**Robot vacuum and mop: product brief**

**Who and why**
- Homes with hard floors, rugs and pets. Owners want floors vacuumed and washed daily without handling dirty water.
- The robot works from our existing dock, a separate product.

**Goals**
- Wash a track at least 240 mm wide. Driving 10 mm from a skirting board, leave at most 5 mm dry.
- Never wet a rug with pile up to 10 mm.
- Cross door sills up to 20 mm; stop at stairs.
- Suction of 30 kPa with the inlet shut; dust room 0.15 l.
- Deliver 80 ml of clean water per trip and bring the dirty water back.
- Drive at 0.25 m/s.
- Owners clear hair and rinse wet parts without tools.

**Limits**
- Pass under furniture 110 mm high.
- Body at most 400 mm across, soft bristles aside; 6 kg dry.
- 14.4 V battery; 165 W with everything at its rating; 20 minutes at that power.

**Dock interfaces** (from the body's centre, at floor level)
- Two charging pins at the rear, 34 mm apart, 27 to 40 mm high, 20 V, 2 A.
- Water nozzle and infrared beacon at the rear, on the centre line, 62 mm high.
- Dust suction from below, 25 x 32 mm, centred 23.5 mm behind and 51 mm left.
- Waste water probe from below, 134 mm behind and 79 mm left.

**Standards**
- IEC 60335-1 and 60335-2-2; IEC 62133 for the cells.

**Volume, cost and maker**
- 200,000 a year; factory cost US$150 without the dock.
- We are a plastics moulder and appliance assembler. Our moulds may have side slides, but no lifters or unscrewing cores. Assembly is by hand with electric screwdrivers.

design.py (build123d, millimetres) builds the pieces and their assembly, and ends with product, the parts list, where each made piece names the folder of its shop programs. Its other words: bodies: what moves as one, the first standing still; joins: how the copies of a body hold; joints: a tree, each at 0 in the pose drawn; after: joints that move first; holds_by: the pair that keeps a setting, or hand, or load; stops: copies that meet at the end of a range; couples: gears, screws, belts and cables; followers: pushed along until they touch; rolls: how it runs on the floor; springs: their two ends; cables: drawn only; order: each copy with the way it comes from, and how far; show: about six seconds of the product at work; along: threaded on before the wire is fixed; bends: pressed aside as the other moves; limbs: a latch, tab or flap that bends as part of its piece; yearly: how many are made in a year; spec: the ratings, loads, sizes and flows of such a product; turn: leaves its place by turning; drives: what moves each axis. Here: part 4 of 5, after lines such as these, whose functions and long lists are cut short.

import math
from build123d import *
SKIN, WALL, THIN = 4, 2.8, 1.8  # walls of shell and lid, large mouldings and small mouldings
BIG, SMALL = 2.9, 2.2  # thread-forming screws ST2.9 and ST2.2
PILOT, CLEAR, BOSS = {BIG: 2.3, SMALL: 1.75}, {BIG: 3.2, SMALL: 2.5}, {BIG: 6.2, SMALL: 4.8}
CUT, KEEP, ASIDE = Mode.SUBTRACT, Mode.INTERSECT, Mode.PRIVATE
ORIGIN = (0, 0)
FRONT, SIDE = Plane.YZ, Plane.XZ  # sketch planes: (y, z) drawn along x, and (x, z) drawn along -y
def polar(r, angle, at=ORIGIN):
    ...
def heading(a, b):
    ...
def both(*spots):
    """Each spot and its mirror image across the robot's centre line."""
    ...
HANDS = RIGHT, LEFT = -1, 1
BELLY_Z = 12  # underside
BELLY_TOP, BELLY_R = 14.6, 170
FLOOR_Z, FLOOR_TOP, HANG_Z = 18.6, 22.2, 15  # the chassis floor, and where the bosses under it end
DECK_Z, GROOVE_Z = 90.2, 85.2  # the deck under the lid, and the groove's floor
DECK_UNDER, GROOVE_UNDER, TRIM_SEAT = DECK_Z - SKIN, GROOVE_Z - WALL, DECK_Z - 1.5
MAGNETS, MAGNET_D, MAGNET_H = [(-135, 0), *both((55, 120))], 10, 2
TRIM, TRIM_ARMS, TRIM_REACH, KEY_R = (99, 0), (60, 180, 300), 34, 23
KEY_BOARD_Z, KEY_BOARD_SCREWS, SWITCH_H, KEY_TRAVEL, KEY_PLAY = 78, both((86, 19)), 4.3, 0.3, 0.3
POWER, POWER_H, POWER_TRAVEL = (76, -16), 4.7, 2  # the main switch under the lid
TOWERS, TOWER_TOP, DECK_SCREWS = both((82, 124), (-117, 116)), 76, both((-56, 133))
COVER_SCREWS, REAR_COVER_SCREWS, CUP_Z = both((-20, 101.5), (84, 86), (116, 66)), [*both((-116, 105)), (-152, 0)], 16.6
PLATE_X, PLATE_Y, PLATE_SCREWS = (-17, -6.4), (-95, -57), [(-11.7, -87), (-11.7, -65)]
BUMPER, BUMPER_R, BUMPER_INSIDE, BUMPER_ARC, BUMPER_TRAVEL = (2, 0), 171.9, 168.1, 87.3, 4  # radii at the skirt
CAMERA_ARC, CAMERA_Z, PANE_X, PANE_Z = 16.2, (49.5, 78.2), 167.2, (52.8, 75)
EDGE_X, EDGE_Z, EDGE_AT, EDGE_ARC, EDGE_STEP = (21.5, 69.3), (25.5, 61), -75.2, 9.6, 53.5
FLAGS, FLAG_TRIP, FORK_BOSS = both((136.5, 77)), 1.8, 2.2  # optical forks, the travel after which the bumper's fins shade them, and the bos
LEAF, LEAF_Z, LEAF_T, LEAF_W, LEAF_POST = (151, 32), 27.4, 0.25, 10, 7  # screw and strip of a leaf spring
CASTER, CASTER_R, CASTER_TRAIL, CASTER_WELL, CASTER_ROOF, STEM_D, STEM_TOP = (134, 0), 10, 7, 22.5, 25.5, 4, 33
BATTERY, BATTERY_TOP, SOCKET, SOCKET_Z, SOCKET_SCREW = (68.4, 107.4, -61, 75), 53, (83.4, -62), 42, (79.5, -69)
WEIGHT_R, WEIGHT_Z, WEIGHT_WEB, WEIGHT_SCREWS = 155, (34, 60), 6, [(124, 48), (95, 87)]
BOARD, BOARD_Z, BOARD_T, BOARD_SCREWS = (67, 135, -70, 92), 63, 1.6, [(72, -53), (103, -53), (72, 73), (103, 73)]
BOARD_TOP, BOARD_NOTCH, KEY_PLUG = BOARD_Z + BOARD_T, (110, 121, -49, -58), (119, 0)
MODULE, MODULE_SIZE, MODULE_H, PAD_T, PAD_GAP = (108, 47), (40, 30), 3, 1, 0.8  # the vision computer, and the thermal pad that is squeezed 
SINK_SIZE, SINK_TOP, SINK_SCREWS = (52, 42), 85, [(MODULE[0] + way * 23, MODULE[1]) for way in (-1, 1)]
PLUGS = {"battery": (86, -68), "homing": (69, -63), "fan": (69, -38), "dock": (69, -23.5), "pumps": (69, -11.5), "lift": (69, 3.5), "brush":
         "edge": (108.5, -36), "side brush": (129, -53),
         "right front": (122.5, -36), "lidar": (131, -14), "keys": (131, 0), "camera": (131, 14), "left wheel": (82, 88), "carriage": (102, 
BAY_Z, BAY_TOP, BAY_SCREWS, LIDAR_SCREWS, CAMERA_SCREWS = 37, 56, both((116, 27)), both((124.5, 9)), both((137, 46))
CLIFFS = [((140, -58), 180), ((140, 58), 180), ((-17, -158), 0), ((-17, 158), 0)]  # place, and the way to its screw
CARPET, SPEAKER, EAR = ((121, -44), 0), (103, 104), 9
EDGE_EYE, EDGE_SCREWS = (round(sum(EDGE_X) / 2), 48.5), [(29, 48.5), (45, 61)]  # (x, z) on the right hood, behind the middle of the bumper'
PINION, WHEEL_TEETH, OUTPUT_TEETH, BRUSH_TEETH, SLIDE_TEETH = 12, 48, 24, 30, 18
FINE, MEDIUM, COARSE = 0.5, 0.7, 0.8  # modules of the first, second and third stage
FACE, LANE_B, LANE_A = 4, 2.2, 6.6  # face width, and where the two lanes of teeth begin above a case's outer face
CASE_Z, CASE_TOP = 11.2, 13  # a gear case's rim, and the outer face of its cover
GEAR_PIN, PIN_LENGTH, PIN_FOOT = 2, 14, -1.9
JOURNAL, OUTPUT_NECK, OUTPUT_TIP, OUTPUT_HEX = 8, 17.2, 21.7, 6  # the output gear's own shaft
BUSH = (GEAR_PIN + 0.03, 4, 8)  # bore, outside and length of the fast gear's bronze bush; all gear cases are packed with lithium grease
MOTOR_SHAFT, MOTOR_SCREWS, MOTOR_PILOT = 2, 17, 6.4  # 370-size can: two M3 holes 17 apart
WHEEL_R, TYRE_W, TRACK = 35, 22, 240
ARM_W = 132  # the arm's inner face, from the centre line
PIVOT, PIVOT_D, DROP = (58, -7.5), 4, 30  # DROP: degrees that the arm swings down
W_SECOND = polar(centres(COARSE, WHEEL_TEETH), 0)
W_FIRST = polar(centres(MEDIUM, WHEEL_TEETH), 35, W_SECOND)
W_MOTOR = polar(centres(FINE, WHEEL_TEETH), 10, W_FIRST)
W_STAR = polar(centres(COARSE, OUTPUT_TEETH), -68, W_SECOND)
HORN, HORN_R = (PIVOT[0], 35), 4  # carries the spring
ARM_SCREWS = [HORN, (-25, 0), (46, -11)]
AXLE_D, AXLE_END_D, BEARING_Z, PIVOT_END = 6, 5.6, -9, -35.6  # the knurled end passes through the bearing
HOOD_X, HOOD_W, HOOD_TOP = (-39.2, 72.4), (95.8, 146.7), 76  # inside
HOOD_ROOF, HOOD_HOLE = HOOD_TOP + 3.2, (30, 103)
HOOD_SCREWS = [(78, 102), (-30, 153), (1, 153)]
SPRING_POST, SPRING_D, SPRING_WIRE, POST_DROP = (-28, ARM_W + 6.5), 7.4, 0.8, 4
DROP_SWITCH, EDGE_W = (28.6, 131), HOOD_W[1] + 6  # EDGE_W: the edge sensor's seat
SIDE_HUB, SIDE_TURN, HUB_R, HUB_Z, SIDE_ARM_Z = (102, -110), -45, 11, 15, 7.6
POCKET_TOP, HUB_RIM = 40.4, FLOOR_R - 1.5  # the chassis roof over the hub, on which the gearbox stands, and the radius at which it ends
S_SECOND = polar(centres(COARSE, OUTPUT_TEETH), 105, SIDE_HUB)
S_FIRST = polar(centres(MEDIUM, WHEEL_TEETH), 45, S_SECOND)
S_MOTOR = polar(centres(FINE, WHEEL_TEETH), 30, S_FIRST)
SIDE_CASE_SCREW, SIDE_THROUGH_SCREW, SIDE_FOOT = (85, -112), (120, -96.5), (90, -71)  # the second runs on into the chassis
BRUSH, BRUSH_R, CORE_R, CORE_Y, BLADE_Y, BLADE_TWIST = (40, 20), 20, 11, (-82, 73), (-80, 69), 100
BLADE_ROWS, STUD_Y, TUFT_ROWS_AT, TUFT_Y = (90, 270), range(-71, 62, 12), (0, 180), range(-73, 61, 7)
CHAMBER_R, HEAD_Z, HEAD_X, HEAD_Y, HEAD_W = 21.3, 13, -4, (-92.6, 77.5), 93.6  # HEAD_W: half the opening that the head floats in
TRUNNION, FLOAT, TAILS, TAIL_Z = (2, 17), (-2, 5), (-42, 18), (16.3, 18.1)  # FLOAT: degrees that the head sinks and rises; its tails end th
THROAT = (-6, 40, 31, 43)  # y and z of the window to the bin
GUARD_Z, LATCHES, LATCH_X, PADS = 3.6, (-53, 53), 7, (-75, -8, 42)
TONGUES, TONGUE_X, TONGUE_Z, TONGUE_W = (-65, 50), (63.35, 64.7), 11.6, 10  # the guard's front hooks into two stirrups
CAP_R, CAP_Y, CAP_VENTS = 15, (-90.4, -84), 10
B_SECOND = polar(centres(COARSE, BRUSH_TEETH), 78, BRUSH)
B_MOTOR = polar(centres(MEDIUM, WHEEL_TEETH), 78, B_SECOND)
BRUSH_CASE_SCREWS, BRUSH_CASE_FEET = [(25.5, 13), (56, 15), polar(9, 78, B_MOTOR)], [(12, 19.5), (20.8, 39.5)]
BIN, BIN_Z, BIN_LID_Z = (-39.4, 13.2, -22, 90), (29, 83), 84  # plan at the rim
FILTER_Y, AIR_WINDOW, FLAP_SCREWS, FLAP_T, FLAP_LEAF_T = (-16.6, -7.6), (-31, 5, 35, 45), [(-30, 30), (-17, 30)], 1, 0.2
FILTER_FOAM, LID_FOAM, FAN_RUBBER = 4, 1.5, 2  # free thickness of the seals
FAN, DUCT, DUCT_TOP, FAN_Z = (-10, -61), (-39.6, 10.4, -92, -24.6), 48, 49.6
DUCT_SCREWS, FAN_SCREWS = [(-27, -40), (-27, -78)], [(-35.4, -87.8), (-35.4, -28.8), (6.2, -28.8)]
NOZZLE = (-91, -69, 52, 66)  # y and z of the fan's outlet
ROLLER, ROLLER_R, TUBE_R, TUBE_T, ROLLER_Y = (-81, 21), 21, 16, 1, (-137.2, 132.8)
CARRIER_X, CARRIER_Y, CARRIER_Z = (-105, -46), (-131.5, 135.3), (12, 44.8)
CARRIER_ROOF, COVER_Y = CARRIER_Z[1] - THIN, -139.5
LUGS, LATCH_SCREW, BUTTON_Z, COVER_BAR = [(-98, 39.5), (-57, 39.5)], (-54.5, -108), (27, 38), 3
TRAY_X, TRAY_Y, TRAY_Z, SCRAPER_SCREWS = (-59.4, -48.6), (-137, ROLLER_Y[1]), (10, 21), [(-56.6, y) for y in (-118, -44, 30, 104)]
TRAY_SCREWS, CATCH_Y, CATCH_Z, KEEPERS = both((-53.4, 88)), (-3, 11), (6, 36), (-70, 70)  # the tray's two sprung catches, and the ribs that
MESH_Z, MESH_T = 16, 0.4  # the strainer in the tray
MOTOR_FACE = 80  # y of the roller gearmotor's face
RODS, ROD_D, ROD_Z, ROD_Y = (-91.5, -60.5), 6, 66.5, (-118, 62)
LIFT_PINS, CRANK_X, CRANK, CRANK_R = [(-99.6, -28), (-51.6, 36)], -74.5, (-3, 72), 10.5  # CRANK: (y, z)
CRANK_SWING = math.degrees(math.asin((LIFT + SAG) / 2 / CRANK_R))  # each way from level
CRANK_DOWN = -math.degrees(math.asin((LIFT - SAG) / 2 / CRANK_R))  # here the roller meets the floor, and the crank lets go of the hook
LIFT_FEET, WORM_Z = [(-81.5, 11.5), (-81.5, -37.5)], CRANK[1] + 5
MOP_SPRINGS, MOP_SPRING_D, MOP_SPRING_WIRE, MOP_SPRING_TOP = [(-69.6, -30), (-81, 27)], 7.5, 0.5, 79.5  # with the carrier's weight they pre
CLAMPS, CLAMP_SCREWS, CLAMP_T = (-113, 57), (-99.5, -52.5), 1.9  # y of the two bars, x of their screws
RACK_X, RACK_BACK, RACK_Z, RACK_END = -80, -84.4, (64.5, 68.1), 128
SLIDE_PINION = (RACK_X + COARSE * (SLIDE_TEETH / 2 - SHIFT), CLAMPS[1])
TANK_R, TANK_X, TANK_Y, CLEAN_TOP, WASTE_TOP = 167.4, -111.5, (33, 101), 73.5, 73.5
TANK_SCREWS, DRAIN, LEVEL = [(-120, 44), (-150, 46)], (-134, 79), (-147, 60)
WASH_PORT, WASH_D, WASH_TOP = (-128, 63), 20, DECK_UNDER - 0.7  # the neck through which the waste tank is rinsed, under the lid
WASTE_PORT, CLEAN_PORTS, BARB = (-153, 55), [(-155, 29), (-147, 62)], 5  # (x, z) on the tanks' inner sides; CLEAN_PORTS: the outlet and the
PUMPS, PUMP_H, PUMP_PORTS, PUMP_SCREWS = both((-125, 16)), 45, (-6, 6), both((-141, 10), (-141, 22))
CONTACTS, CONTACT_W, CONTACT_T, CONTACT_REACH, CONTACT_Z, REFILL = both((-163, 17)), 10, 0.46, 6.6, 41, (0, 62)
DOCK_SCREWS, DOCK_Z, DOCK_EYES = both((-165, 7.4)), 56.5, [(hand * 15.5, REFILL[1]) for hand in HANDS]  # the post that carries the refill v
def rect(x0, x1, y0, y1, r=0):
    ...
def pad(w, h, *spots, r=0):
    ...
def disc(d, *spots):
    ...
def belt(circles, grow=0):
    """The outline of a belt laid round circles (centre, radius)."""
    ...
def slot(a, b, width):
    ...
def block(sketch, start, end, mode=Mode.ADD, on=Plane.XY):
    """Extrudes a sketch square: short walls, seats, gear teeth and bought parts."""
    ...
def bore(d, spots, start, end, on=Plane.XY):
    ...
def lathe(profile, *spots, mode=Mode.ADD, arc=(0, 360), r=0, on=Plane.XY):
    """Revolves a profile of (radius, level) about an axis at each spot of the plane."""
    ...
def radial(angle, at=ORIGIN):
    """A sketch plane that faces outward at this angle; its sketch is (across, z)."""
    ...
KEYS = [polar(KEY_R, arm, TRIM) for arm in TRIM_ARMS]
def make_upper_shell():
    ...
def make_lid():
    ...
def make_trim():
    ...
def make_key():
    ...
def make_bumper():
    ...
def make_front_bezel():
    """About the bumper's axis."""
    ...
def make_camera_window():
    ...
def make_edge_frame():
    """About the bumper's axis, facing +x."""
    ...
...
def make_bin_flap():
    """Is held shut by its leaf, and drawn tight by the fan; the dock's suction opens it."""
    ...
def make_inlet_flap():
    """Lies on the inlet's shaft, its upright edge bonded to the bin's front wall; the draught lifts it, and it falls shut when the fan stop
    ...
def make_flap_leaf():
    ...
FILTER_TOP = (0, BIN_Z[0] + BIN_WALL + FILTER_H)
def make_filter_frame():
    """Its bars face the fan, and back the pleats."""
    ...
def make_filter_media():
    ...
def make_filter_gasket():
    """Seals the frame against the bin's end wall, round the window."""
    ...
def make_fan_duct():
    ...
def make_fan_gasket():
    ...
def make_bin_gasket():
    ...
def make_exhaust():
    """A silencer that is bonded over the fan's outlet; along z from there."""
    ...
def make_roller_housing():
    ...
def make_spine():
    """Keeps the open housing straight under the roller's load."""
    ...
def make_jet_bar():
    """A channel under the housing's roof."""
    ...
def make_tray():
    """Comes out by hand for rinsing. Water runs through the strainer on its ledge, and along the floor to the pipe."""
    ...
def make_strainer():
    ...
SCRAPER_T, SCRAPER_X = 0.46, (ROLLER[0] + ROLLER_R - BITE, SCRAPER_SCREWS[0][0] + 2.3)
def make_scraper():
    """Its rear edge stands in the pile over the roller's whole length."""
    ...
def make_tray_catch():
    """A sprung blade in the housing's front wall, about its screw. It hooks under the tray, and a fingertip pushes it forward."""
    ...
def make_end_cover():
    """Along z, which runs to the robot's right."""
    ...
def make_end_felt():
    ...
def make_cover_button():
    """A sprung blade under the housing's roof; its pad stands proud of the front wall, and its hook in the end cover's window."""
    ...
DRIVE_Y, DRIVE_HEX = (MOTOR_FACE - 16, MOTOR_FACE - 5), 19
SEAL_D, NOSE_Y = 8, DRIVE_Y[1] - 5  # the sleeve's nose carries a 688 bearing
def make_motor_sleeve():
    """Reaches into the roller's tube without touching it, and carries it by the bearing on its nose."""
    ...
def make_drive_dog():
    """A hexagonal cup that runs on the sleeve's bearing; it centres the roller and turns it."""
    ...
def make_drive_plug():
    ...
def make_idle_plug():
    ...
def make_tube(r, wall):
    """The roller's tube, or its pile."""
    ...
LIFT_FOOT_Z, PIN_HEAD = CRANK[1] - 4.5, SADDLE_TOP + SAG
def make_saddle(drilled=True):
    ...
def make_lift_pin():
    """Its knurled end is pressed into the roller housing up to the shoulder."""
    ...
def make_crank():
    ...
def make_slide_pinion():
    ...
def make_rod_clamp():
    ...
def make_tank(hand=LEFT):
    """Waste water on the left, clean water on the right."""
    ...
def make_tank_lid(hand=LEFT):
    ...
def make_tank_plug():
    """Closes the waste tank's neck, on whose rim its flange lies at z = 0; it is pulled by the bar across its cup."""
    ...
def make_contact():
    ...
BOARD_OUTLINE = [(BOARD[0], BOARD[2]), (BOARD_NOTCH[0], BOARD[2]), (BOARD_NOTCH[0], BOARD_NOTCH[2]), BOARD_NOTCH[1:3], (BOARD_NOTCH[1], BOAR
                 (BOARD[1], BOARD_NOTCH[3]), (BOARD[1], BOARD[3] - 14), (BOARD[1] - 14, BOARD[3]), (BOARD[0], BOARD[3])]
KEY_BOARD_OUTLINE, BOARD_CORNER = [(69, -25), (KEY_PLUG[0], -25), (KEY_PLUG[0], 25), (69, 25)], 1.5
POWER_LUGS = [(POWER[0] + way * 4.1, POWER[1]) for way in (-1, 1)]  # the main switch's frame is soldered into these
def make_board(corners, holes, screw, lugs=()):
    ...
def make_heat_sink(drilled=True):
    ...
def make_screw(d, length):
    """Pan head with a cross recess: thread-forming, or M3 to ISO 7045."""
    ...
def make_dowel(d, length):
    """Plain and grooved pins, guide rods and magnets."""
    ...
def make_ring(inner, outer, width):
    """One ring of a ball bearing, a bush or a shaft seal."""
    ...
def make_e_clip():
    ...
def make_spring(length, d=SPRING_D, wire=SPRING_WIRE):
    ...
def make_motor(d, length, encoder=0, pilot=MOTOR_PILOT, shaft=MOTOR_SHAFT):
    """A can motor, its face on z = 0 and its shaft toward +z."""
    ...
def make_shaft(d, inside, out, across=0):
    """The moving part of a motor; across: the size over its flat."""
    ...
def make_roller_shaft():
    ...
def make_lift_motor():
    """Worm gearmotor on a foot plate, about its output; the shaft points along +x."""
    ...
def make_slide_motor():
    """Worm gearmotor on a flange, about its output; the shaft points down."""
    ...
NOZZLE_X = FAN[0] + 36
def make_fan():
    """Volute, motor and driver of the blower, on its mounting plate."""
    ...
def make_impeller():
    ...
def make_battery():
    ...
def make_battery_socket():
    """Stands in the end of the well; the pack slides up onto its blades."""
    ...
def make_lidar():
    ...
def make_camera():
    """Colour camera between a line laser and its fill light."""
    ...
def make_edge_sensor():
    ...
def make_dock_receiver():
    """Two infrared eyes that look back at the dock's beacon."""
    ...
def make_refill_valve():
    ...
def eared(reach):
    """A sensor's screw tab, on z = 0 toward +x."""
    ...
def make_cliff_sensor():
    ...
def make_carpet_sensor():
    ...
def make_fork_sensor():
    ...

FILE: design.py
def make_drop_switch():
    """Hangs through the hood's roof; the arm's horn meets its sprung plunger, which is drawn as one with it."""
    reach, low = swung(HORN, DROP)[0] - HORN_R - DROP_SWITCH[0], WHEEL_R + swung(HORN, DROP)[1] - HOOD_ROOF
    with BuildPart() as switch:
        eared(-7)
        block(pad(6.4, 5.8), low - 2.5, 3)
        block(rect(0, reach + 0.6, -2.8, 2.8), low - 1, low + 1)
    return switch.part


def make_speaker():
    with BuildPart() as speaker:
        block(slot((-17, 0), (17, 0), 6), 0, 1.5)
        lathe([(0, 0), (13.5, 0), (13.5, 7), (12, 7), (5, 4), (0, 5)])
        bore(CLEAR[SMALL], [(-17, 0), (17, 0)], 0, 1.5)
    return speaker.part


def make_pump():
    ears = [(PUMP_SCREWS[0][0] - PUMPS[0][0], y) for y in (-6, 6)]
    with BuildPart() as pump:
        block(belt([(ORIGIN, 11), (ears[1], 3), (ears[0], 3)]), 0, 1.5)
        block(disc(24), 1.5, 26)
        block(pad(25, 25, r=4), 26, PUMP_H - BARB)
        block(disc(3.8, *((x, 0) for x in PUMP_PORTS)), PUMP_H - BARB, PUMP_H)
        bore(2.4, [(x, 0) for x in PUMP_PORTS], 34, PUMP_H)
        bore(CLEAR[SMALL], ears, 0, 1.5)
    return pump.part


def make_fitting(d, flange, inside, outside):
    """A valve or level switch that is bonded through a wall; its flange bears on z = 0."""
    with BuildPart() as fitting:
        lathe([(0, -inside), (d / 2 - 0.4, -inside), (d / 2, 0.6 - inside), (d / 2, 0), (flange / 2, 0), (flange / 2, outside), (d / 3, outside), (d / 3, outside - 1),
               (0, outside - 1)])
    return fitting.part


def make_power_switch():
    with BuildPart() as switch:
        block(pad(8.6, 4.4), 0, POWER_H)
        block(pad(2 + POWER_TRAVEL, 2.06), POWER_H - 2, POWER_H, CUT)
    return switch.part


def make_tact_switch():
    with BuildPart() as switch:
        block(pad(6, 6), 0, 3.5)
        bore(3.6, [ORIGIN], 2.3 - KEY_TRAVEL, 3.5)
    return switch.part


# ---------------------------------------------------------------- places
def at(spot=ORIGIN, z=0, turn=0):
    return Location((*spot, z), (0, 0, turn))


def under(spot, z, turn=0):
    """Upside down; turn is seen from above."""
    return Location((*spot, z), (180, 0, -turn))


def across(spot, y, way, turn=0):
    """At (x, z), with its own z pointing to the robot's left or right; turn is seen from the right."""
    return Location((spot[0], y, spot[1]), (-90 * way, 0, -way * turn))


def ahead(spot, x, turn=0):
    """At (y, z), with its own z pointing forward."""
    return Location((x, *spot)) * FRONT.location * Location((0, 0, 0), (0, 0, turn))


def axle_point(spot):
    return (spot[0], WHEEL_R + spot[1])


def on_arm(hand, spot=ORIGIN, z=0, turn=0, way=1):
    return across(axle_point(spot), hand * (ARM_W + z), hand * way, turn)


def meshed(turn, teeth, spot, other_teeth, other):
    """The angle at which the other gear's teeth fall into this one's gaps."""
    line = heading(spot, other)
    return line + 180 + 180 / other_teeth - (turn - line) * teeth / other_teeth


W_TURNS = [meshed(0, WHEEL_TEETH, ORIGIN, PINION, W_SECOND)]
W_TURNS += [meshed(W_TURNS[0], WHEEL_TEETH, W_SECOND, PINION, W_FIRST)]
W_TURNS += [meshed(W_TURNS[1], WHEEL_TEETH, W_FIRST, PINION, W_MOTOR), meshed(W_TURNS[0], PINION, W_SECOND, OUTPUT_TEETH, W_STAR)]
S_TURNS = [meshed(SIDE_TURN, OUTPUT_TEETH, SIDE_HUB, PINION, S_SECOND)]
S_TURNS += [meshed(S_TURNS[0], WHEEL_TEETH, S_SECOND, PINION, S_FIRST)]
S_TURNS += [meshed(S_TURNS[1], WHEEL_TEETH, S_FIRST, PINION, S_MOTOR)]
B_TURNS = [meshed(0, BRUSH_TEETH, BRUSH, PINION, B_SECOND)]
B_TURNS += [meshed(B_TURNS[0], WHEEL_TEETH, B_SECOND, PINION, B_MOTOR)]
SPRING_Z, SPRING_X = WHEEL_R + HORN[1], (SPRING_POST[0] + BOSS[SMALL] / 2 + 0.2, HORN[0] - BOSS[SMALL] / 2 - 0.2)
CASE_Y, CLAMP_Z, ROLLER_SCREWS = HEAD_Y[1], ROD_Z + ROD_D / 2, [(ROLLER[0] + way * MOTOR_SCREWS / 2, ROLLER[1]) for way in (-1, 1)]
CASTER_AXLE, LEAF_X = (CASTER[0] - CASTER_TRAIL, CASTER_R), LEAF[0] + 0.05
WHEEL_MOTOR, SIDE_MOTOR, BRUSH_MOTOR, ROLLER_MOTOR = (24.4, 30.8, 4), (24.4, 18.4), (27.7, 38), (24, 56)  # can's diameter and length, encoder

if __name__ == "__main__":
    medium, long_, longest = (make_screw(SMALL, length) for length in (6.5, 9.5, 19))
    big, big_long, m3 = make_screw(BIG, 9.5), make_screw(BIG, 13), make_screw(3, 5)
    pinion, first, second, output, gear_pin = make_pinion(), make_first_gear(), make_second_gear(), make_output_gear(), make_dowel(GEAR_PIN, PIN_LENGTH)
    wheel_gear, axle, hub, tyre, star = make_wheel_gear(), make_wheel_axle(), make_wheel_hub(), make_tyre(), make_climbing_wheel()
    wheel_motor, wheel_shaft, spring = make_motor(*WHEEL_MOTOR), make_shaft(MOTOR_SHAFT, 26.7, LANE_A + FACE), make_spring(SPRING_X[1] - SPRING_X[0])
    inner_686, outer_686, pivot_pin, drop_switch = make_ring(6, 8.2, 5), make_ring(8.6, 13, 5), make_pivot_pin(), make_drop_switch()
    inner_688, outer_688, mop_spring = make_ring(8, 10.6, 5), make_ring(11, 16, 5), make_spring(MOP_SPRING_TOP - CARRIER_Z[1], MOP_SPRING_D, MOP_SPRING_WIRE)
    magnet, key, tact, leaf, contact = make_dowel(MAGNET_D, MAGNET_H), make_key(), make_tact_switch(), make_leaf_spring(), make_contact()
    cliff, fork, pump, blade, bristles = make_cliff_sensor(), make_fork_sensor(), make_pump(), make_blade(), make_brush_tuft()
    tuft, trunnion, felt_strip, felt_pad, catch = make_tuft(), make_dowel(4, 16), make_pad(*FELT_STRIP), make_pad(*FELT_PAD), make_tray_catch()
    rod, lift_pin, clamp, level_switch = make_dowel(ROD_D, ROD_Y[1] - ROD_Y[0]), make_lift_pin(), make_rod_clamp(), make_fitting(8, 11, 22, 3)
    assembly = Compound(children=[
        at() * make_chassis(),  # Chassis-1
        at() * make_upper_shell(),  # Upper shell-1
        *[under(spot, TOWER_TOP - 2.4) * big_long for spot in TOWERS],  # Tower screw
        *[at(spot, DECK_UNDER) * big for spot in DECK_SCREWS],  # Deck screw
        at() * make_lid(),  # Lid-1
        *[at(spot, z) * magnet for z in (DECK_Z - MAGNET_H, DECK_Z) for spot in MAGNETS],  # Magnet
        at(TRIM) * make_trim(),  # Key trim-1
        under(TRIM, DECK_UNDER + 1.2) * medium,  # Trim screw-1
        *[at(spot, 0, arm) * key for spot, arm in zip(KEYS, TRIM_ARMS)],  # Key
        at(ORIGIN, KEY_BOARD_Z) * make_board(KEY_BOARD_OUTLINE, KEY_BOARD_SCREWS, 2.7, POWER_LUGS),  # Key board-1
        *[at(spot, KEY_BOARD_Z + BOARD_T) * tact for spot in KEYS],  # Key switch
        *[at(spot, KEY_BOARD_Z + BOARD_T + SWITCH_H - 2) * make_dowel(3.5, 2) for spot in KEYS],  # Key plunger
        at(POWER, KEY_BOARD_Z + BOARD_T) * make_power_switch(),  # Power switch-1
        at((POWER[0] - POWER_TRAVEL / 2, POWER[1]), KEY_BOARD_Z + BOARD_T + POWER_H - 2) * make_pad(2, 2, 7.5, 0),  # Power slider-1
        *[under(spot, KEY_BOARD_Z) * medium for spot in KEY_BOARD_SCREWS],  # Key board screw
        at() * make_dock_receiver(),  # Dock receiver-1
        at() * make_refill_valve(),  # Refill valve-1
        *[at(spot, DOCK_Z + 3) * long_ for spot in DOCK_SCREWS],  # Dock screw
        at() * make_bottom_cover(),  # Bottom cover-1
        at() * make_rear_cover(),  # Rear cover-1
        *[under(spot, BELLY_TOP) * big for spot in COVER_SCREWS + REAR_COVER_SCREWS],  # Cover screw
        at() * make_service_plate(),  # Service plate-1
        *[under(spot, BELLY_Z + THIN) * medium for spot in PLATE_SCREWS],  # Plate screw
        at() * make_bumper(),  # Bumper-1
        at(BUMPER) * make_front_bezel(),  # Front bezel-1
        ahead(ORIGIN, PANE_X) * make_camera_window(),  # Camera window-1
        at(BUMPER, 0, EDGE_AT) * make_edge_frame(),  # Edge frame-1
        at(BUMPER, 0, EDGE_AT) * make_edge_window(),  # Edge window-1
        *[ahead((hand * (LEAF[1] - 4), LEAF_Z), LEAF_X, 90 - 90 * hand) * leaf for hand in HANDS],  # Leaf spring
        *[ahead((hand * LEAF[1], LEAF_Z), LEAF_X + LEAF_T) * medium for hand in HANDS],  # Leaf screw
        at() * make_lidar_bay(),  # Lidar bay-1
        *[at(spot, BAY_Z + 2.4) * big for spot in BAY_SCREWS],  # Bay screw
        at() * make_lidar(),  # Lidar-1
        at() * make_camera(),  # Camera-1
        *[at(spot, z) * medium for spots, z in ((LIDAR_SCREWS, BAY_Z + 3.6), (CAMERA_SCREWS, BAY_TOP + 2)) for spot in spots],  # Optics screw
        at() * make_edge_sensor(),  # Edge sensor-1
        *[across(spot, -EDGE_W - 1.5, RIGHT) * medium for spot in EDGE_SCREWS],  # Edge screw
        *[at(spot, FLOOR_TOP, way) * cliff for spot, way in CLIFFS],  # Cliff sensor
        at(CARPET[0], FLOOR_TOP, CARPET[1]) * make_carpet_sensor(),  # Carpet sensor-1
        *[at(*place) * fork for place in FORKS],  # Optical fork
        at(SPEAKER, FLOOR_TOP, -45) * make_speaker(),  # Speaker-1
        *[at(spot, FLOOR_TOP) * pump for spot in PUMPS],  # Pump
        *[at((x + 4, y), FLOOR_TOP, 180) * contact for x, y in CONTACTS],  # Charging contact
        *[at(spot, FLOOR_TOP + 1.5) * medium for spot in FLOOR_SCREWS[:-2]],  # Sensor screw
        *[at(spot, FLOOR_TOP + CONTACT_T) * medium for spot in CONTACTS],  # Contact screw
        *[at(ear(spot, way), z + FORK_BOSS + 1.5) * medium for spot, z, way in FORKS],  # Fork screw
        at() * make_battery(),  # Battery-1
        at() * make_battery_socket(),  # Battery socket-1
        at(SOCKET_SCREW, SOCKET_Z + 1.5) * medium,  # Socket screw-1
        at() * make_counterweight(),  # Counterweight-1
        *[at(spot, WEIGHT_Z[0] + WEIGHT_WEB) * big_long for spot in WEIGHT_SCREWS],  # Weight screw
        at(ORIGIN, BOARD_Z) * make_board(BOARD_OUTLINE, BOARD_SCREWS + SINK_SCREWS, 3.2),  # Main board-1
        at(MODULE, BOARD_TOP) * make_pad(*MODULE_SIZE, MODULE_H),  # Vision module-1
        at(MODULE, BOARD_TOP + MODULE_H) * make_pad(*(size - 4 for size in MODULE_SIZE), PAD_T),  # Thermal pad-1
        at() * make_heat_sink(),  # Heat sink-1
        *[under(spot, BOARD_Z) * make_screw(BIG, 6.5) for spot in SINK_SCREWS],  # Sink screw
        *[at(spot, BOARD_TOP) * big for spot in BOARD_SCREWS],  # Board screw
        at(CASTER) * make_caster_fork(),  # Caster fork-1
        at(CASTER) * make_caster_stem(),  # Caster stem-1
        at(CASTER, CLIP_Z) * make_e_clip(),  # Caster clip-1
        across(CASTER_AXLE, 0, LEFT) * make_caster_wheel(),  # Caster wheel-1
        across(CASTER_AXLE, 0, LEFT) * make_caster_axle(),  # Caster axle-1
        at() * make_wheel_hood(RIGHT),  # Right wheel hood-1
        at() * make_wheel_hood(LEFT),  # Left wheel hood-1
        *[at((x, hand * w), FLOOR_TOP + 2.4) * big for hand in HANDS for x, w in HOOD_SCREWS],  # Hood screw
        across(axle_point(ORIGIN), -ARM_W, RIGHT) * make_wheel_arm(RIGHT),  # Right wheel arm-1
        across(axle_point(ORIGIN), ARM_W, RIGHT) * make_wheel_arm(LEFT),  # Left wheel arm-1
        across(axle_point(ORIGIN), -ARM_W, RIGHT) * make_arm_cover(RIGHT),  # Right arm cover-1
        across(axle_point(ORIGIN), ARM_W, RIGHT) * make_arm_cover(LEFT),  # Left arm cover-1
        *[on_arm(hand, spot, way=-1) * long_ for hand in HANDS for spot in ARM_SCREWS],  # Arm screw
        *[on_arm(hand, PIVOT, HOOD_W[0] - THIN - ARM_W) * pivot_pin for hand in HANDS],  # Pivot pin
        *[on_arm(hand, W_MOTOR, 0, heading(W_MOTOR, W_FIRST) + 90) * wheel_motor for hand in HANDS],  # Wheel motor
        *[on_arm(hand, W_MOTOR) * wheel_shaft for hand in HANDS],  # Wheel motor shaft
        *[on_arm(hand, spot, THIN) * m3 for hand in HANDS for spot in motor_screws(W_MOTOR, W_FIRST)],  # Motor screw
        *[on_arm(hand, W_MOTOR, LANE_A, W_TURNS[2]) * pinion for hand in HANDS],  # Pinion
        *[on_arm(hand, spot, PIN_FOOT) * gear_pin for hand in HANDS for spot in (W_FIRST, W_SECOND)],  # Gear pin
        *[on_arm(hand, W_FIRST, 0, W_TURNS[1]) * first for hand in HANDS],  # First gear
        *[on_arm(hand, W_SECOND, 0, W_TURNS[0]) * second for hand in HANDS],  # Second gear
        *[on_arm(hand, W_STAR, 0, W_TURNS[3]) * output for hand in HANDS],  # Output gear
        *[on_arm(hand, W_STAR, 0, W_TURNS[3]) * star for hand in HANDS],  # Climbing wheel
        *[on_arm(hand, W_STAR, OUTPUT_TIP + 1.3) * medium for hand in HANDS],  # Output screw
        *[on_arm(hand) * wheel_gear for hand in HANDS],  # Wheel gear
        *[on_arm(hand) * axle for hand in HANDS],  # Wheel axle
        *[on_arm(hand, z=BEARING_Z) * outer_686 for hand in HANDS],  # Wheel bearing outer
        *[on_arm(hand, z=BEARING_Z) * inner_686 for hand in HANDS],  # Wheel bearing inner
        *[on_arm(hand) * hub for hand in HANDS],  # Wheel hub
        *[on_arm(hand) * tyre for hand in HANDS],  # Tyre
        *[ahead((hand * SPRING_POST[1], SPRING_Z), SPRING_X[0]) * spring for hand in HANDS],  # Suspension spring
        *[under(spot, SPRING_Z - POST_DROP) * make_washer(7, 3.2, 0.5) for spot in both(SPRING_POST)],  # Spring washer
        *[under(spot, SPRING_Z - POST_DROP - 0.5) * medium for spot in both(SPRING_POST)],  # Spring screw
        *[at(spot, HOOD_ROOF) * drop_switch for spot in both(DROP_SWITCH)],  # Drop switch
        *[at((x - 7, y), HOOD_ROOF + 1.5) * medium for x, y in both(DROP_SWITCH)],  # Switch screw
        under(SIDE_HUB, SIDE_Z) * make_side_gear_case(),  # Side gear case-1
        under(SIDE_HUB, SIDE_Z) * make_side_gear_cover(),  # Side gear cover-1
        at(SIDE_CASE_SCREW, SIDE_Z) * long_,  # Side case screw-1
        at(SIDE_THROUGH_SCREW, SIDE_Z) * longest,  # Side through screw-1
        at(SIDE_FOOT, POCKET_TOP + THIN) * long_,  # Side foot screw-1
        under(S_MOTOR, SIDE_Z, heading(S_MOTOR, S_FIRST) + 90) * make_motor(*SIDE_MOTOR),  # Side motor-1
        under(S_MOTOR, SIDE_Z) * make_shaft(MOTOR_SHAFT, 14.3, LANE_A + FACE),  # Side motor shaft-1
        *[under(spot, SIDE_Z - THIN) * m3 for spot in motor_screws(S_MOTOR, S_FIRST)],  # Motor screw
        under(S_MOTOR, SIDE_Z - LANE_A, S_TURNS[2]) * pinion,  # Pinion-3
        *[under(spot, SIDE_Z - PIN_FOOT) * gear_pin for spot in (S_FIRST, S_SECOND)],  # Gear pin
        under(S_FIRST, SIDE_Z, S_TURNS[1]) * first,  # First gear-3
        under(S_SECOND, SIDE_Z, S_TURNS[0]) * second,  # Second gear-3
        under(SIDE_HUB, SIDE_Z, SIDE_TURN) * output,  # Output gear-3
        at(SIDE_HUB, 0, SIDE_TURN) * make_side_brush_hub(),  # Side brush hub-1
        *[at(SIDE_HUB, 0, SIDE_TURN) * at(mouth, SIDE_ARM_Z, way) * tuft for mouth, way in SOCKETS],  # Tuft
        under(SIDE_HUB, SIDE_Z - OUTPUT_TIP - THIN) * medium,  # Output screw-3
        at(SIDE_HUB, POCKET_TOP - WALL - 1) * make_washer(*HAIR_SEAL),  # Hair seal-1
        at() * make_brush_housing(),  # Brush housing-1
        *[across(TRUNNION, hand * 85, hand) * trunnion for hand in HANDS],  # Trunnion
        at() * make_brush_guard(),  # Brush guard-1
        at((INTAKE[0] - 1.7, sum(INTAKE[2:]) / 2), GUARD_Z - 2) * make_pad(*GUARD_LIP),  # Guard lip-1
        *[at(spot, GUARD_Z - 1.5) * felt_strip for spot in FELT_STRIPS],  # Felt strip
        *[at((LATCH_X + 1, y), GUARD_Z - 1) * felt_pad for y in PADS],  # Felt pad
        across(BRUSH, CASE_Y, LEFT) * make_brush_gear_case(),  # Brush gear case-1
        across(BRUSH, CASE_Y, LEFT) * make_brush_gear_cover(),  # Brush gear cover-1
        *[across(spot, CASE_Y + z, LEFT) * long_ for spots, z in ((BRUSH_CASE_SCREWS, CASE_TOP), (BRUSH_CASE_FEET, THIN)) for spot in spots],  # Brush case screw
        across(B_MOTOR, CASE_Y, LEFT, heading(B_MOTOR, B_SECOND) + 90) * make_motor(*BRUSH_MOTOR),  # Brush motor-1
        across(B_MOTOR, CASE_Y, LEFT) * make_shaft(MOTOR_SHAFT, 33.9, LANE_A + FACE),  # Brush motor shaft-1
        *[across(spot, CASE_Y + THIN, LEFT) * m3 for spot in motor_screws(B_MOTOR, B_SECOND)],  # Motor screw
        across(B_MOTOR, CASE_Y + LANE_A, LEFT, B_TURNS[1]) * make_pinion(MEDIUM),  # Brush pinion-1
        across(B_SECOND, CASE_Y + PIN_FOOT, LEFT) * gear_pin,  # Gear pin-7
        across(B_SECOND, CASE_Y + CASE_TOP, RIGHT, B_TURNS[0]) * make_second_gear(bushed=True),  # Brush second gear-1
        across(B_SECOND, CASE_Y + CASE_Z - 0.15, RIGHT) * make_ring(*BUSH),  # Gear bush-1
        across(BRUSH, CASE_Y + CASE_TOP, RIGHT) * make_brush_gear(),  # Brush gear-1
        across(BRUSH, CASE_Y + THIN, RIGHT) * outer_688,  # Drive bearing outer-1
        across(BRUSH, CASE_Y + THIN, RIGHT) * inner_688,  # Drive bearing inner-1
        across(BRUSH, 0, LEFT) * make_brush_core(),  # Brush core-1
        *[across(BRUSH, 0, LEFT, turn) * blade for turn in BLADE_ROWS],  # Brush blade
        *[across(BRUSH, 0, LEFT) * radial(angle).location * at((0, y), 0, -TUFT_SLANT) * bristles for angle, y in TUFT_HOLES],  # Brush tuft
        across(BRUSH, 0, LEFT) * make_brush_plug(),  # Brush plug-1
        across(BRUSH, CORE_Y[0] - 6, LEFT) * make_dowel(3, 10),  # Brush pin-1
        across(BRUSH, CORE_Y[0], LEFT) * make_washer(*FIBRE_RING),  # Fibre ring-1
        across(BRUSH, 0, LEFT) * make_brush_cap(),  # Brush cap-1
        across(BRUSH, CAP_Y[1], RIGHT) * make_ring(4.7, 7, 3),  # Cap bearing outer-1
        across(BRUSH, CAP_Y[1], RIGHT) * make_ring(3, 4.3, 3),  # Cap bearing inner-1
        ahead((sum(THROAT[:2]) / 2, sum(THROAT[2:]) / 2), CHAMBER_X[0] + 0.2) * Rot(180, 0, 0) * make_bellows(),  # Bellows-1
        at() * make_bin(),  # Bin-1
        at() * make_bin_lid(),  # Bin lid-1

        at(ORIGIN, BIN_LID_Z - LID_FOAM) * make_lid_gasket(),  # Bin lid gasket-1
        at(ORIGIN, BIN_Z[0]) * make_bin_flap(),  # Emptying flap-1
        at(ORIGIN, BIN_Z[0] - FLAP_LEAF_T) * make_flap_leaf(),  # Flap leaf-1
        *[under(spot, BIN_Z[0] - FLAP_LEAF_T) * medium for spot in FLAP_SCREWS],  # Flap screw
        at() * make_inlet_flap(),  # Inlet flap-1
        across(FILTER_TOP, FILTER_Y[0], LEFT) * make_filter_frame(),  # Filter frame-1
        across(FILTER_TOP, FILTER_Y[0], LEFT) * make_filter_media(),  # Filter media-1
        across(FILTER_TOP, FILTER_Y[0] + 0.5 - FILTER_FOAM, LEFT) * make_filter_gasket(),  # Filter gasket-1
        at() * make_fan_duct(),  # Fan duct-1
        *[at(spot, FLOOR_TOP + 2.4) * big for spot in DUCT_SCREWS],  # Duct screw
        across(ORIGIN, DUCT[3] + 4.5, RIGHT) * make_bin_gasket(),  # Bin gasket-1
        at(ORIGIN, DUCT_TOP) * make_fan_gasket(),  # Fan gasket-1
        at() * make_fan(),  # Fan-1
        at(FAN) * make_impeller(),  # Fan impeller-1
        *[at(spot, FAN_Z + 1.6) * big_long for spot in FAN_SCREWS],  # Fan screw
        ahead(ORIGIN, NOZZLE_X) * make_exhaust(),  # Exhaust-1
        ahead((sum(NOZZLE[:2]) / 2, sum(NOZZLE[2:]) / 2), NOZZLE_X + 16.4) * make_pad(*EXHAUST_FOAM),  # Exhaust foam-1
        at() * make_roller_housing(),  # Roller housing-1
        at(ORIGIN, CARRIER_Z[1]) * make_spine(),  # Carriage spine-1
        at() * make_jet_bar(),  # Jet bar-1
        at() * make_tray(),  # Catch tray-1
        at(ORIGIN, MESH_Z) * make_strainer(),  # Strainer-1
        at(ORIGIN, TRAY_Z[1]) * make_scraper(),  # Scraper-1
        *[at(spot, TRAY_Z[1] + SCRAPER_T) * medium for spot in SCRAPER_SCREWS],  # Scraper screw
        *[at(spot) * catch for spot in TRAY_SCREWS],  # Tray catch
        *[under(spot, CATCH_Z[1] - 1.6) * medium for spot in TRAY_SCREWS],  # Catch screw
        at() * make_cover_button(),  # Cover button-1
        under(LATCH_SCREW, BUTTON_Z[1] - 1.6) * medium,  # Button screw-1
        across(ORIGIN, 0, RIGHT) * make_end_cover(),  # End cover-1
        across(ORIGIN, COVER_Y, RIGHT) * make_end_felt(),  # End felt-1
        across(ROLLER, CARRIER_Y[0] + 0.5, RIGHT) * make_ring(6, 9, 4),  # Roller bearing outer-1
        across(ROLLER, CARRIER_Y[0] + 0.5, RIGHT) * make_ring(4, 5.6, 4),  # Roller bearing inner-1
        across(ROLLER, 0, LEFT) * make_motor_sleeve(),  # Motor sleeve-1
        *[across(spot, CARRIER_Y[1] + THIN, LEFT) * long_ for spot in LUGS],  # Sleeve screw
        across(ROLLER, MOTOR_FACE, RIGHT) * make_motor(*ROLLER_MOTOR, pilot=0, shaft=4),  # Roller motor-1
        across(ROLLER, MOTOR_FACE, RIGHT) * make_roller_shaft(),  # Roller motor shaft-1
        *[across(spot, MOTOR_FACE - 2, RIGHT) * m3 for spot in ROLLER_SCREWS],  # Motor screw
        across(ROLLER, MOTOR_FACE, RIGHT) * make_ring(3.7, SEAL_D, 2),  # Shaft seal-1
        across(ROLLER, DRIVE_Y[1], RIGHT) * outer_688,  # Nose bearing outer-1
        across(ROLLER, DRIVE_Y[1], RIGHT) * inner_688,  # Nose bearing inner-1
        across(ROLLER, 0, LEFT) * make_drive_dog(),  # Drive dog-1
        across(ROLLER, 0, LEFT) * make_drive_plug(),  # Drive plug-1
        across(ROLLER, 0, LEFT) * make_idle_plug(),  # Idle plug-1
        across(ROLLER, CARRIER_Y[0] + 7.5, RIGHT) * make_dowel(4, 12),  # Roller pin-1
        across(ROLLER, 0, LEFT) * make_tube(TUBE_R, TUBE_T),  # Roller tube-1
        across(ROLLER, 0, LEFT) * make_tube(ROLLER_R, ROLLER_R - TUBE_R),  # Roller pile-1
        at() * make_saddle(),  # Saddle-1
        *[across((x, ROD_Z), ROD_Y[0], LEFT) * rod for x in RODS],  # Guide rod
        *[at((0, y), CLAMP_Z) * clamp for y in CLAMPS],  # Rod clamp
        *[at((x, y), CLAMP_Z + z) * big for y, z in zip(CLAMPS, (CLAMP_T, CLAMP_T + 1.5)) for x in CLAMP_SCREWS],  # Clamp screw
        at(SLIDE_PINION, CLAMP_Z + CLAMP_T) * make_slide_motor(),  # Slide motor-1
        under(SLIDE_PINION, CLAMP_Z + CLAMP_T) * make_shaft(3, 9.9, CLAMP_Z + CLAMP_T - RACK_Z[0], 2.5),  # Slide motor shaft-1
        at(SLIDE_PINION, RACK_Z[0]) * make_slide_pinion(),  # Slide pinion-1
        *[at(spot) * lift_pin for spot in LIFT_PINS],  # Lift pin
        *[at(spot, CARRIER_Z[1]) * mop_spring for spot in MOP_SPRINGS],  # Mop spring
        Location((CRANK_X, *CRANK)) * make_lift_motor(),  # Lift motor-1
        ahead(CRANK, CRANK_X - 0.5, CRANK_DOWN) * make_shaft(3, 9.4, 3.5, 2.5),  # Lift motor shaft-1
        ahead(CRANK, CRANK_X, CRANK_DOWN) * make_crank(),  # Lift crank-1
        *[at(spot, LIFT_FOOT_Z + 1.5) * medium for spot in LIFT_FEET],  # Lift screw
        at() * make_tank(RIGHT),  # Clean tank-1
        at(ORIGIN, CLEAN_TOP) * make_tank_lid(RIGHT),  # Clean tank lid-1
        at() * make_tank(LEFT),  # Waste tank-1
        at(ORIGIN, WASTE_TOP) * make_tank_lid(LEFT),  # Waste tank lid-1
        at(WASH_PORT, WASH_TOP) * make_tank_plug(),  # Tank plug-1
        *[at(spot, top + 2) * level_switch for spot, top in zip(both(LEVEL), (CLEAN_TOP, WASTE_TOP))],  # Level switch
        under(DRAIN, FLOOR_TOP) * make_fitting(12, 15, 10, 8),  # Drain valve-1
        *[under(spot, FLOOR_Z) * big for spot in both(*TANK_SCREWS)],  # Tank screw
    ])


# ---------------------------------------------------------------- product
def copies(name, first, last=None):
    """Name-1 to Name-first, or Name-first to Name-last."""
    return [f"{name}-{k}" for k in (range(first, last + 1) if last else range(1, first + 1))]


def ones(*names):
    return [f"{name}-1" for name in names]


def made(material, finish, *names, **more):
    return {name: {"folder": name.lower().replace(" ", "_"), "material": material, "finish": finish, **more} for name in names}


def stock(size, *names, **more):
    return {name: {"bought": size, **more} for name in names}


def unit(what, grams, finish, *names, **more):
    """A bought unit: its first piece carries the mass."""
    return {name: {"bought": what, "finish": finish, **({"grams": grams, **more} if name == names[0] else {})} for name in names}


def put(names, way, travel=60):
    return {"put": names if isinstance(names, list) else [names], "from": list(way), "travel": travel}


def group(name, first, *steps):
    return {"group": name, "steps": [{"put": [first]}, *steps]}


def hinge(name, on, moves, point, axis, **more):
    return {"name": name, "type": "hinge", "on": on, "moves": moves, "at": list(point), "axis": list(axis), **more}


def geared(follows, drive, ratio, follower, driver):
    return {"follows": follows, "drive": drive, "ratio": ratio, "between": [follower, driver]}


UP, DOWN, AHEAD, BEHIND, PORT, STARBOARD = (0, 0, 1), (0, 0, -1), (1, 0, 0), (-1, 0, 0), (0, 1, 0), (0, -1, 0)
WHITE, BLACK, DARK, GREY, BLUE, NATURAL = "#f3f4f6 plastic", "#141415 plastic", "#2b2c2e plastic", "#a5a6aa plastic", "#1f5bd8 plastic", "#ece8dc plastic"
STAGE = WHEEL_TEETH / PINION
MOTOR_THREADS = [{"male": False, "d": 3, "pitch": 0.5, "from": [way * MOTOR_SCREWS / 2, 0, 0], "to": [way * MOTOR_SCREWS / 2, 0, -4]} for way in (-1, 1)]
SIDES = [(1, RIGHT, "right", "Right"), (2, LEFT, "left", "Left")]
side_point = lambda spot, y: (spot[0], y, spot[1])
BRUSH_TUFTS = copies("Brush tuft", len(TUFT_HOLES))
LIFT_DOWN, LIFT_UP = -CRANK_SWING - CRANK_DOWN, CRANK_SWING - CRANK_DOWN  # the crank's two ends


def wheel_bodies(k, hand, side, Side):
    return {f"{side} arm": [*ones(f"{Side} wheel arm", f"{Side} arm cover"), f"Wheel motor-{k}", f"Wheel bearing outer-{k}", *copies("Arm screw", 3 * k - 2, 3 * k),
                            *copies("Motor screw", 2 * k - 1, 2 * k), *copies("Gear pin", 2 * k - 1, 2 * k)],
            f"{side} wheel": [f"{name}-{k}" for name in ("Wheel axle", "Wheel gear", "Wheel hub", "Tyre", "Wheel bearing inner")],
            f"{side} second gear": [f"Second gear-{k}"], f"{side} first gear": [f"First gear-{k}"], f"{side} rotor": [f"Wheel motor shaft-{k}", f"Pinion-{k}"],
            f"{side} climbing wheel": [f"{name}-{k}" for name in ("Output gear", "Climbing wheel", "Output screw")]}


def wheel_joints(k, hand, side, Side):
    point = lambda spot, z: side_point(axle_point(spot), hand * (ARM_W + z))
    return [hinge(f"{side} suspension", "frame", f"{side} arm", point(PIVOT, -10), STARBOARD, range=[0, DROP], lifted=True),
            *(hinge(f"{side} {name}", f"{side} arm", f"{side} {name}", point(spot, z), PORT)
              for name, spot, z in (("wheel", ORIGIN, BEARING_Z + 2.5), ("second gear", W_SECOND, LANE_A), ("first gear", W_FIRST, LANE_A), ("rotor", W_MOTOR, 0),
                                    ("climbing wheel", W_STAR, CASE_TOP)))]


def wheel_couples(k, hand, side, Side):
    return [geared(f"{side} second gear", f"{side} wheel", -STAGE, f"Second gear-{k}", f"Wheel gear-{k}"),
            geared(f"{side} first gear", f"{side} second gear", -STAGE, f"First gear-{k}", f"Second gear-{k}"),
            geared(f"{side} rotor", f"{side} first gear", -STAGE, f"Pinion-{k}", f"First gear-{k}"),
            geared(f"{side} climbing wheel", f"{side} second gear", -PINION / OUTPUT_TEETH, f"Output gear-{k}", f"Second gear-{k}")]


def wheel_joins(k, hand, side, Side):
    arm = f"{Side} wheel arm-1"
    return [*([a, b, "press"] for a,
              b in ((f"Pinion-{k}", f"Wheel motor shaft-{k}"), (f"Gear pin-{2 * k - 1}", arm), (f"Gear pin-{2 * k}", arm), (f"Pivot pin-{k}", f"{Side} wheel hood-1"),
                                           *((f"{name}-{k}", f"Wheel axle-{k}") for name in ("Wheel gear", "Wheel hub", "Wheel bearing inner")))),
            [f"Wheel bearing outer-{k}", arm, "glue"], [f"Tyre-{k}", f"Wheel hub-{k}", "overmould"]]


def wheel_steps(k, hand, side, Side):
    out, inward = (0, hand, 0), (0, -hand, 0)
    return [group(f"{side} tyre", f"Wheel hub-{k}", {"put": [f"Tyre-{k}"], "in_place": "poured"}),  # injected round the hub
            group(f"{side} arm", f"{Side} wheel arm-1", put([f"Wheel bearing outer-{k}", f"Wheel bearing inner-{k}"], out),
                  put(copies("Gear pin", 2 * k - 1, 2 * k), out), put([f"Wheel motor-{k}", f"Wheel motor shaft-{k}"], inward),
                  put(copies("Motor screw", 2 * k - 1, 2 * k), out), put(f"Pinion-{k}", out), put(f"Wheel axle-{k}", out), put(f"Second gear-{k}", out),
                  put(f"First gear-{k}", out), put(f"Wheel gear-{k}", out), put(f"Output gear-{k}", out),
                  put(f"{Side} arm cover-1", out), put(copies("Arm screw", 3 * k - 2, 3 * k), inward), put(f"@{side} tyre", inward), put(f"Climbing wheel-{k}", out),
                  put(f"Output screw-{k}", out)),
            group(f"{side} module", f"{Side} wheel hood-1", put(f"Spring washer-{k}", DOWN, 80), put(f"Spring screw-{k}", DOWN, 80), put(f"Drop switch-{k}", UP),
                  put(f"Switch screw-{k}", UP), put(f"Suspension spring-{k}", DOWN, 80), put(f"@{side} arm", DOWN, 90), put(f"Pivot pin-{k}", out, 70))]


def for_wheels(function):
    return [item for side in SIDES for item in function(*side)]


ORDER = [
    *for_wheels(wheel_steps),
    group("side drive", "Side gear case-1", put(copies("Gear pin", 5, 6), DOWN), put(ones("Side motor", "Side motor shaft"), UP), put(copies("Motor screw", 5, 6), DOWN),
          put("Pinion-3", DOWN), put("Second gear-3", DOWN),
          put("First gear-3", DOWN), put("Output gear-3", DOWN), put("Side gear cover-1", DOWN), put("Side case screw-1", UP)),
    group("side brush", "Side brush hub-1", *(put(f"Tuft-{k + 1}", (*polar(1, SIDE_TURN + way), 0), 20) for k, (_, way) in enumerate(SOCKETS))),  # the hub is moulded round the tufts
    group("main board", "Main board-1", put("Vision module-1", UP), put("Thermal pad-1", UP), put("Heat sink-1", UP), put(copies("Sink screw", 2), DOWN)),
    group("brush second gear", "Brush second gear-1", put("Gear bush-1", PORT)),
    group("brush drive", "Brush gear case-1", put(ones("Drive bearing outer", "Drive bearing inner"), PORT), put("Gear pin-7", PORT),
          put(ones("Brush motor", "Brush motor shaft"), STARBOARD), put(copies("Motor screw", 7, 8), PORT),
          put("Brush pinion-1", PORT), put("Brush gear-1", PORT), put("@brush second gear", PORT), put("Brush gear cover-1", PORT), put(copies("Brush case screw", 3), PORT)),
    group("brush cap", "Brush cap-1", put(ones("Cap bearing outer", "Cap bearing inner"), PORT)),
    group("brush", "Brush core-1", *(put(tuft, side_point(polar(1, -angle), 0), 30) for tuft, (angle, _) in zip(BRUSH_TUFTS, TUFT_HOLES)),
          put("Brush blade-1", UP), put("Brush blade-2", DOWN), put("Fibre ring-1", STARBOARD), put("Brush plug-1", STARBOARD), put("Brush pin-1", STARBOARD), put("@brush cap", STARBOARD)),
    group("guard", "Brush guard-1", put(["Guard lip-1", *copies("Felt strip", 2), *copies("Felt pad", 3)], DOWN)),
    group("head", "Brush housing-1", put("Trunnion-1", STARBOARD), put("Trunnion-2", PORT), put("Bellows-1", BEHIND), put("@brush", DOWN), put("@brush drive", PORT),
          put(copies("Brush case screw", 4, 5), PORT),
          {"put": ["@guard"], "turn": {"at": [TONGUE_X[0], 0, TONGUE_Z], "axis": STARBOARD, "angle": 25}, "path": [[-2.5, 0, -1], [0, 0, -60]]}),
    group("tray", "Catch tray-1", put("Strainer-1", UP), put("Scraper-1", UP), put(copies("Scraper screw", 4), UP)),
    group("roller drive", "Motor sleeve-1", put("Shaft seal-1", PORT, 90), put(ones("Roller motor", "Roller motor shaft"), PORT, 90),
          put(copies("Motor screw", 9, 10), STARBOARD), put(ones("Nose bearing outer", "Nose bearing inner"), STARBOARD), put("Drive dog-1", STARBOARD)),
    group("roller", "Roller tube-1", put("Drive plug-1", PORT, 90), put("Idle plug-1", STARBOARD), put("Roller pin-1", STARBOARD), put("Roller pile-1", PORT, 290)),
    group("end cover", "End cover-1", put(ones("Roller bearing outer", "Roller bearing inner"), PORT), put("End felt-1", STARBOARD)),
    group("carrier", "Roller housing-1", put("Carriage spine-1", UP), put("Jet bar-1", DOWN), {"put": ["Cover button-1"], "path": [[-3.2, 0, 0], [0, 0, -60]]},
          put("Button screw-1", DOWN), put(copies("Tray catch", 2), DOWN), put(copies("Catch screw", 2), DOWN), put(copies("Mop spring", 2), UP),
          put("@roller drive", PORT, 90), put(copies("Sleeve screw", 2), PORT), put("@roller", STARBOARD, 290), put("@end cover", STARBOARD)),
    group("saddle", "Saddle-1", put(copies("Guide rod", 2), STARBOARD, 200)),
    group("slide drive", "Rod clamp-2", put(ones("Slide motor", "Slide motor shaft"), UP), put("Slide pinion-1", DOWN)),
    group("lift drive", "Lift crank-1", put(ones("Lift motor", "Lift motor shaft"), BEHIND)),
    group("caster", "Caster fork-1", put("Caster stem-1", DOWN), put("Caster wheel-1", DOWN), put("Caster axle-1", PORT)),
    group("clean tank", "Clean tank-1", put("Clean tank lid-1", UP), put("Level switch-1", UP)),
    group("waste tank", "Waste tank-1", put("Drain valve-1", DOWN), put("Waste tank lid-1", UP), put("Level switch-2", UP)),
    group("exhaust", "Exhaust-1", put("Exhaust foam-1", BEHIND)),
    group("duct", "Fan duct-1", put("Bin gasket-1", PORT)),
    group("filter", "Filter frame-1", put("Filter media-1", PORT), put("Filter gasket-1", STARBOARD)),
    group("flap", "Flap leaf-1", put("Emptying flap-1", UP)),
    group("bin lid", "Bin lid-1", put("Bin lid gasket-1", DOWN)),
    group("bin", "Bin-1", put("@flap", DOWN), put(copies("Flap screw", 2), DOWN), put("Inlet flap-1", UP), put("@filter", UP),
          put("@bin lid", UP)),
    group("key board", "Key board-1", put([*copies("Key switch", 3), *copies("Key plunger", 3)], UP), put(ones("Power switch", "Power slider"), UP)),
    group("shell", "Upper shell-1", put(copies("Magnet", 3), UP), put(copies("Key", 3), UP), put("Key trim-1", UP),
          put("Trim screw-1", DOWN, 90), put("@key board", DOWN, 90), put(copies("Key board screw", 2), DOWN, 90)),
    group("lid", "Lid-1", put(copies("Magnet", 4, 6), DOWN)),
    group("bezel", "Front bezel-1", put("Camera window-1", AHEAD)),
    group("edge frame", "Edge frame-1", put("Edge window-1", (*polar(1, EDGE_AT), 0))),
    group("bumper", "Bumper-1", put("@bezel", BEHIND), put("@edge frame", (*polar(-1, EDGE_AT), 0))),
    {"put": ["Chassis-1"]},
    put([*copies("Cliff sensor", 4), "Carpet sensor-1", *copies("Optical fork", 4), "Speaker-1", "Battery socket-1", *copies("Pump", 2), *copies("Charging contact", 2)],
        UP, 90),
    put([*copies("Sensor screw", len(FLOOR_SCREWS) - 2), *copies("Contact screw", 2), *copies("Fork screw", 4), "Socket screw-1"], UP, 90),
    put("Dock receiver-1", UP), put("Refill valve-1", UP), put(copies("Dock screw", 2), UP),
    put(copies("Leaf spring", 2), AHEAD), put(copies("Leaf screw", 2), AHEAD), put("@caster", DOWN), put("Caster clip-1", BEHIND, 12),
    put("@saddle", UP), put("Rod clamp-1", UP), put("@slide drive", UP), put(copies("Clamp screw", 4), UP), put("@carrier", DOWN, 90), put(copies("Lift pin", 2), UP),
    {"put": ["@lift drive"], "path": [[0, -10, 0], [0, 0, 40]]}, put(copies("Lift screw", 2), UP),
    put(["@right module", "@left module"], UP, 90), put(copies("Hood screw", 6), UP, 90), put("Edge sensor-1", STARBOARD), put(copies("Edge screw", 2), STARBOARD),
    put("@head", DOWN, 100), put("@duct", UP, 90), put(copies("Duct screw", 2), UP, 90), put("Fan gasket-1", UP), put(ones("Fan", "Fan impeller"), UP),
    put(copies("Fan screw", 3), UP), {"put": ["@exhaust"], "path": [[7, 0, 0], [0, 0, 40]]},
    put(["@clean tank", "@waste tank"], UP, 90), put(copies("Tank screw", 4), DOWN),
    put("@side drive", UP), put(ones("Side foot screw", "Side through screw"), UP), put("Hair seal-1", DOWN),
    put("Counterweight-1", UP), put(copies("Weight screw", 2), UP), put("Lidar bay-1", UP), put(copies("Bay screw", 2), UP), put("Lidar-1", UP),
    put(copies("Optics screw", 2), UP), put("Camera-1", UP), put(copies("Optics screw", 3, 4), UP), put("@main board", UP), put(copies("Board screw", 4), UP),
    put("@shell", UP, 90), put(copies("Tower screw", 4), DOWN, 90), put(copies("Deck screw", 2), UP), put("@bumper", AHEAD, 190),
    put("Battery-1", DOWN), put(ones("Bottom cover", "Rear cover"), DOWN), put(copies("Cover screw", 9), DOWN), put("Service plate-1", DOWN),
    put(copies("Plate screw", 2), DOWN),
    put("@side brush", DOWN), put("Output screw-3", DOWN), put("@tray", DOWN), put("@bin", UP, 80), put("Tank plug-1", UP), put("@lid", UP),
]


def lead(d, finish, *points, to="frame"):
    """A cable or hose through these points; its last one lies on the body named."""
    spots = [Vector(p) for p in points]
    ways = [((b - a).normalized() + (c - b).normalized()) for a, b, c in zip(spots, spots[1:], spots[2:])]
    ways = [spots[1] - spots[0], *ways, spots[-1] - spots[-2]]
    return {"d": d, "finish": finish,
            "through": [["frame" if k < len(spots) - 1 else to, list(spot), list(way.normalized())] for k, (spot, way) in enumerate(zip(spots, ways))]}


def twin(d, *points, pitch=2, to="frame"):
    """The two cores of a lead, side by side; at the main board they spread to two pins, pitch apart."""
    row = Vector(1, 0, 0) if BOARD[0] < points[0][0] < BOARD[1] - 5 else Vector(0, 1, 0)
    apart = [row * pitch, row * max(pitch / 2, 1.2 * d), *[Vector(0.8, 0.8, 0.8) * d] * len(points)]
    return [lead(d, colour, *(Vector(p) + step * way / 2 for p, step in zip(points, apart)), to=to) for colour, way in ((RED, 1), (BLACK_LEAD, -1))]


def plug(name, shift=0):
    """Where a lead leaves an upright plug of the main board; shift: along its row of pins."""
    x, y = PLUGS[name]
    return (x, y + shift, BOARD_TOP + 6) if x > BOARD[1] - 5 else (x + shift, y, BOARD_TOP + 6)


def rear_lane(name, shift, y, z):
    """From a plug on the board's rear edge, along the gap between fan and right hood."""
    start = PLUGS[name][1] + shift
    return [(BOARD[0], start, BOARD_TOP + 3), (BOARD[0] - 8, start - 1, BOARD_TOP + 4), (y + 136, max(start - 14, y + 19), z - 3), (y + 130, y + 14, z), (y + 112, y, z), (-30, y, z)]


def to_rear(name, shift, y, z):
    """On over the tunnel, clear of the saddle's travel, to the clean tank's lid."""
    return [*rear_lane(name, shift, y, z), (-58, y - 14, z), (-100, y - 14, z), (y - 34, y + 4, max(z, LANE_Z) + 1)]


def left_lane(name, shift, y):
    """From a plug on the board's left edge, over the left hood."""
    x, edge, z = plug(name, shift)
    return [(x, edge, z), (x - 2, edge + 2, z + 7), (x - 14, y - 2, LANE_Z), (50, y, LANE_Z)]


def wheel_leads(k, hand, side, Side):
    """Motor and encoder, drop switch and rear cliff sensor share one plug."""
    over = lambda shift, w: left_lane("left wheel", shift, w - 12) if hand == LEFT else [plug("right wheel", shift), (PLUGS["right wheel"][0] + shift, -41, 78),
            (PLUGS["right wheel"][0] + shift - 4, -54, LANE_Z), (60 + shift, -96, LANE_Z)]
    (x, w), motor, (cliff_x, _) = HOOD_HOLE, axle_point(W_MOTOR), CLIFFS[2][0]
    return [lead(2.6, BLACK_LEAD, *over(-4, w + 12)[:3 + (hand == RIGHT)], (x + 9, hand * w, LANE_Z), (x, hand * w, HOOD_TOP), (x - 4, hand * (w - 2), 62),
                 (x + 2, hand * (w - 3.5), motor[1] + 2), (motor[0] - 10.2, hand * (w - 3.5), motor[1]), to=f"{side} arm"),
            *twin(1, *over(2, 124), (40, hand * 126, LANE_Z), (DROP_SWITCH[0] + 3.2, hand * DROP_SWITCH[1], HOOD_ROOF + 2), pitch=6),
            lead(1.8, BLACK_LEAD, *over(7, 128), (4, hand * 122, LANE_Z), (cliff_x, hand * 144, LANE_Z - 1), (cliff_x, hand * 155, 72), (cliff_x, hand * 158, 50),
                 (cliff_x, hand * 158, FLOOR_TOP + 4))]


def down_notch(shift, *rest):
    x = sum(BOARD_NOTCH[:2]) / 2 + 0.8 * shift
    return [plug("right front", shift), (PLUGS["right front"][0] + shift - 1, -41, 77), (x, -50, 77), (x, -54, BOARD_TOP), (x, -54, 44), *rest]


def down_left(shift, *rest):
    x, y, z = plug("left front", shift)
    return [(x, y, z), (x + 1, y + 3, z + 6), (x + 7, y + 11 - shift, z + 5), (x + 9, y + 14 - shift, BOARD_Z), (x + 9, y + 13 - shift, WEIGHT_Z[0] + 1), *rest]


RED, BLACK_LEAD, WHITE_LEAD, HOSE, LANE_Z = "red plastic", "black plastic", "white plastic", "white rubber", 82
PORT_Z, BARB_Z = FLOOR_TOP + PUMP_H, CARRIER_Z[1] + 7
pump_port = lambda k, port, rise=0: (PUMPS[k][0] + PUMP_PORTS[port], PUMPS[k][1], PORT_Z + rise)
clean_port = lambda k, out=0: (CLEAN_PORTS[k][0], BARB - TANK_Y[0] + out, CLEAN_PORTS[k][1])
waste_port = lambda out=0: (WASTE_PORT[0], TANK_Y[0] - BARB - out, WASTE_PORT[1])
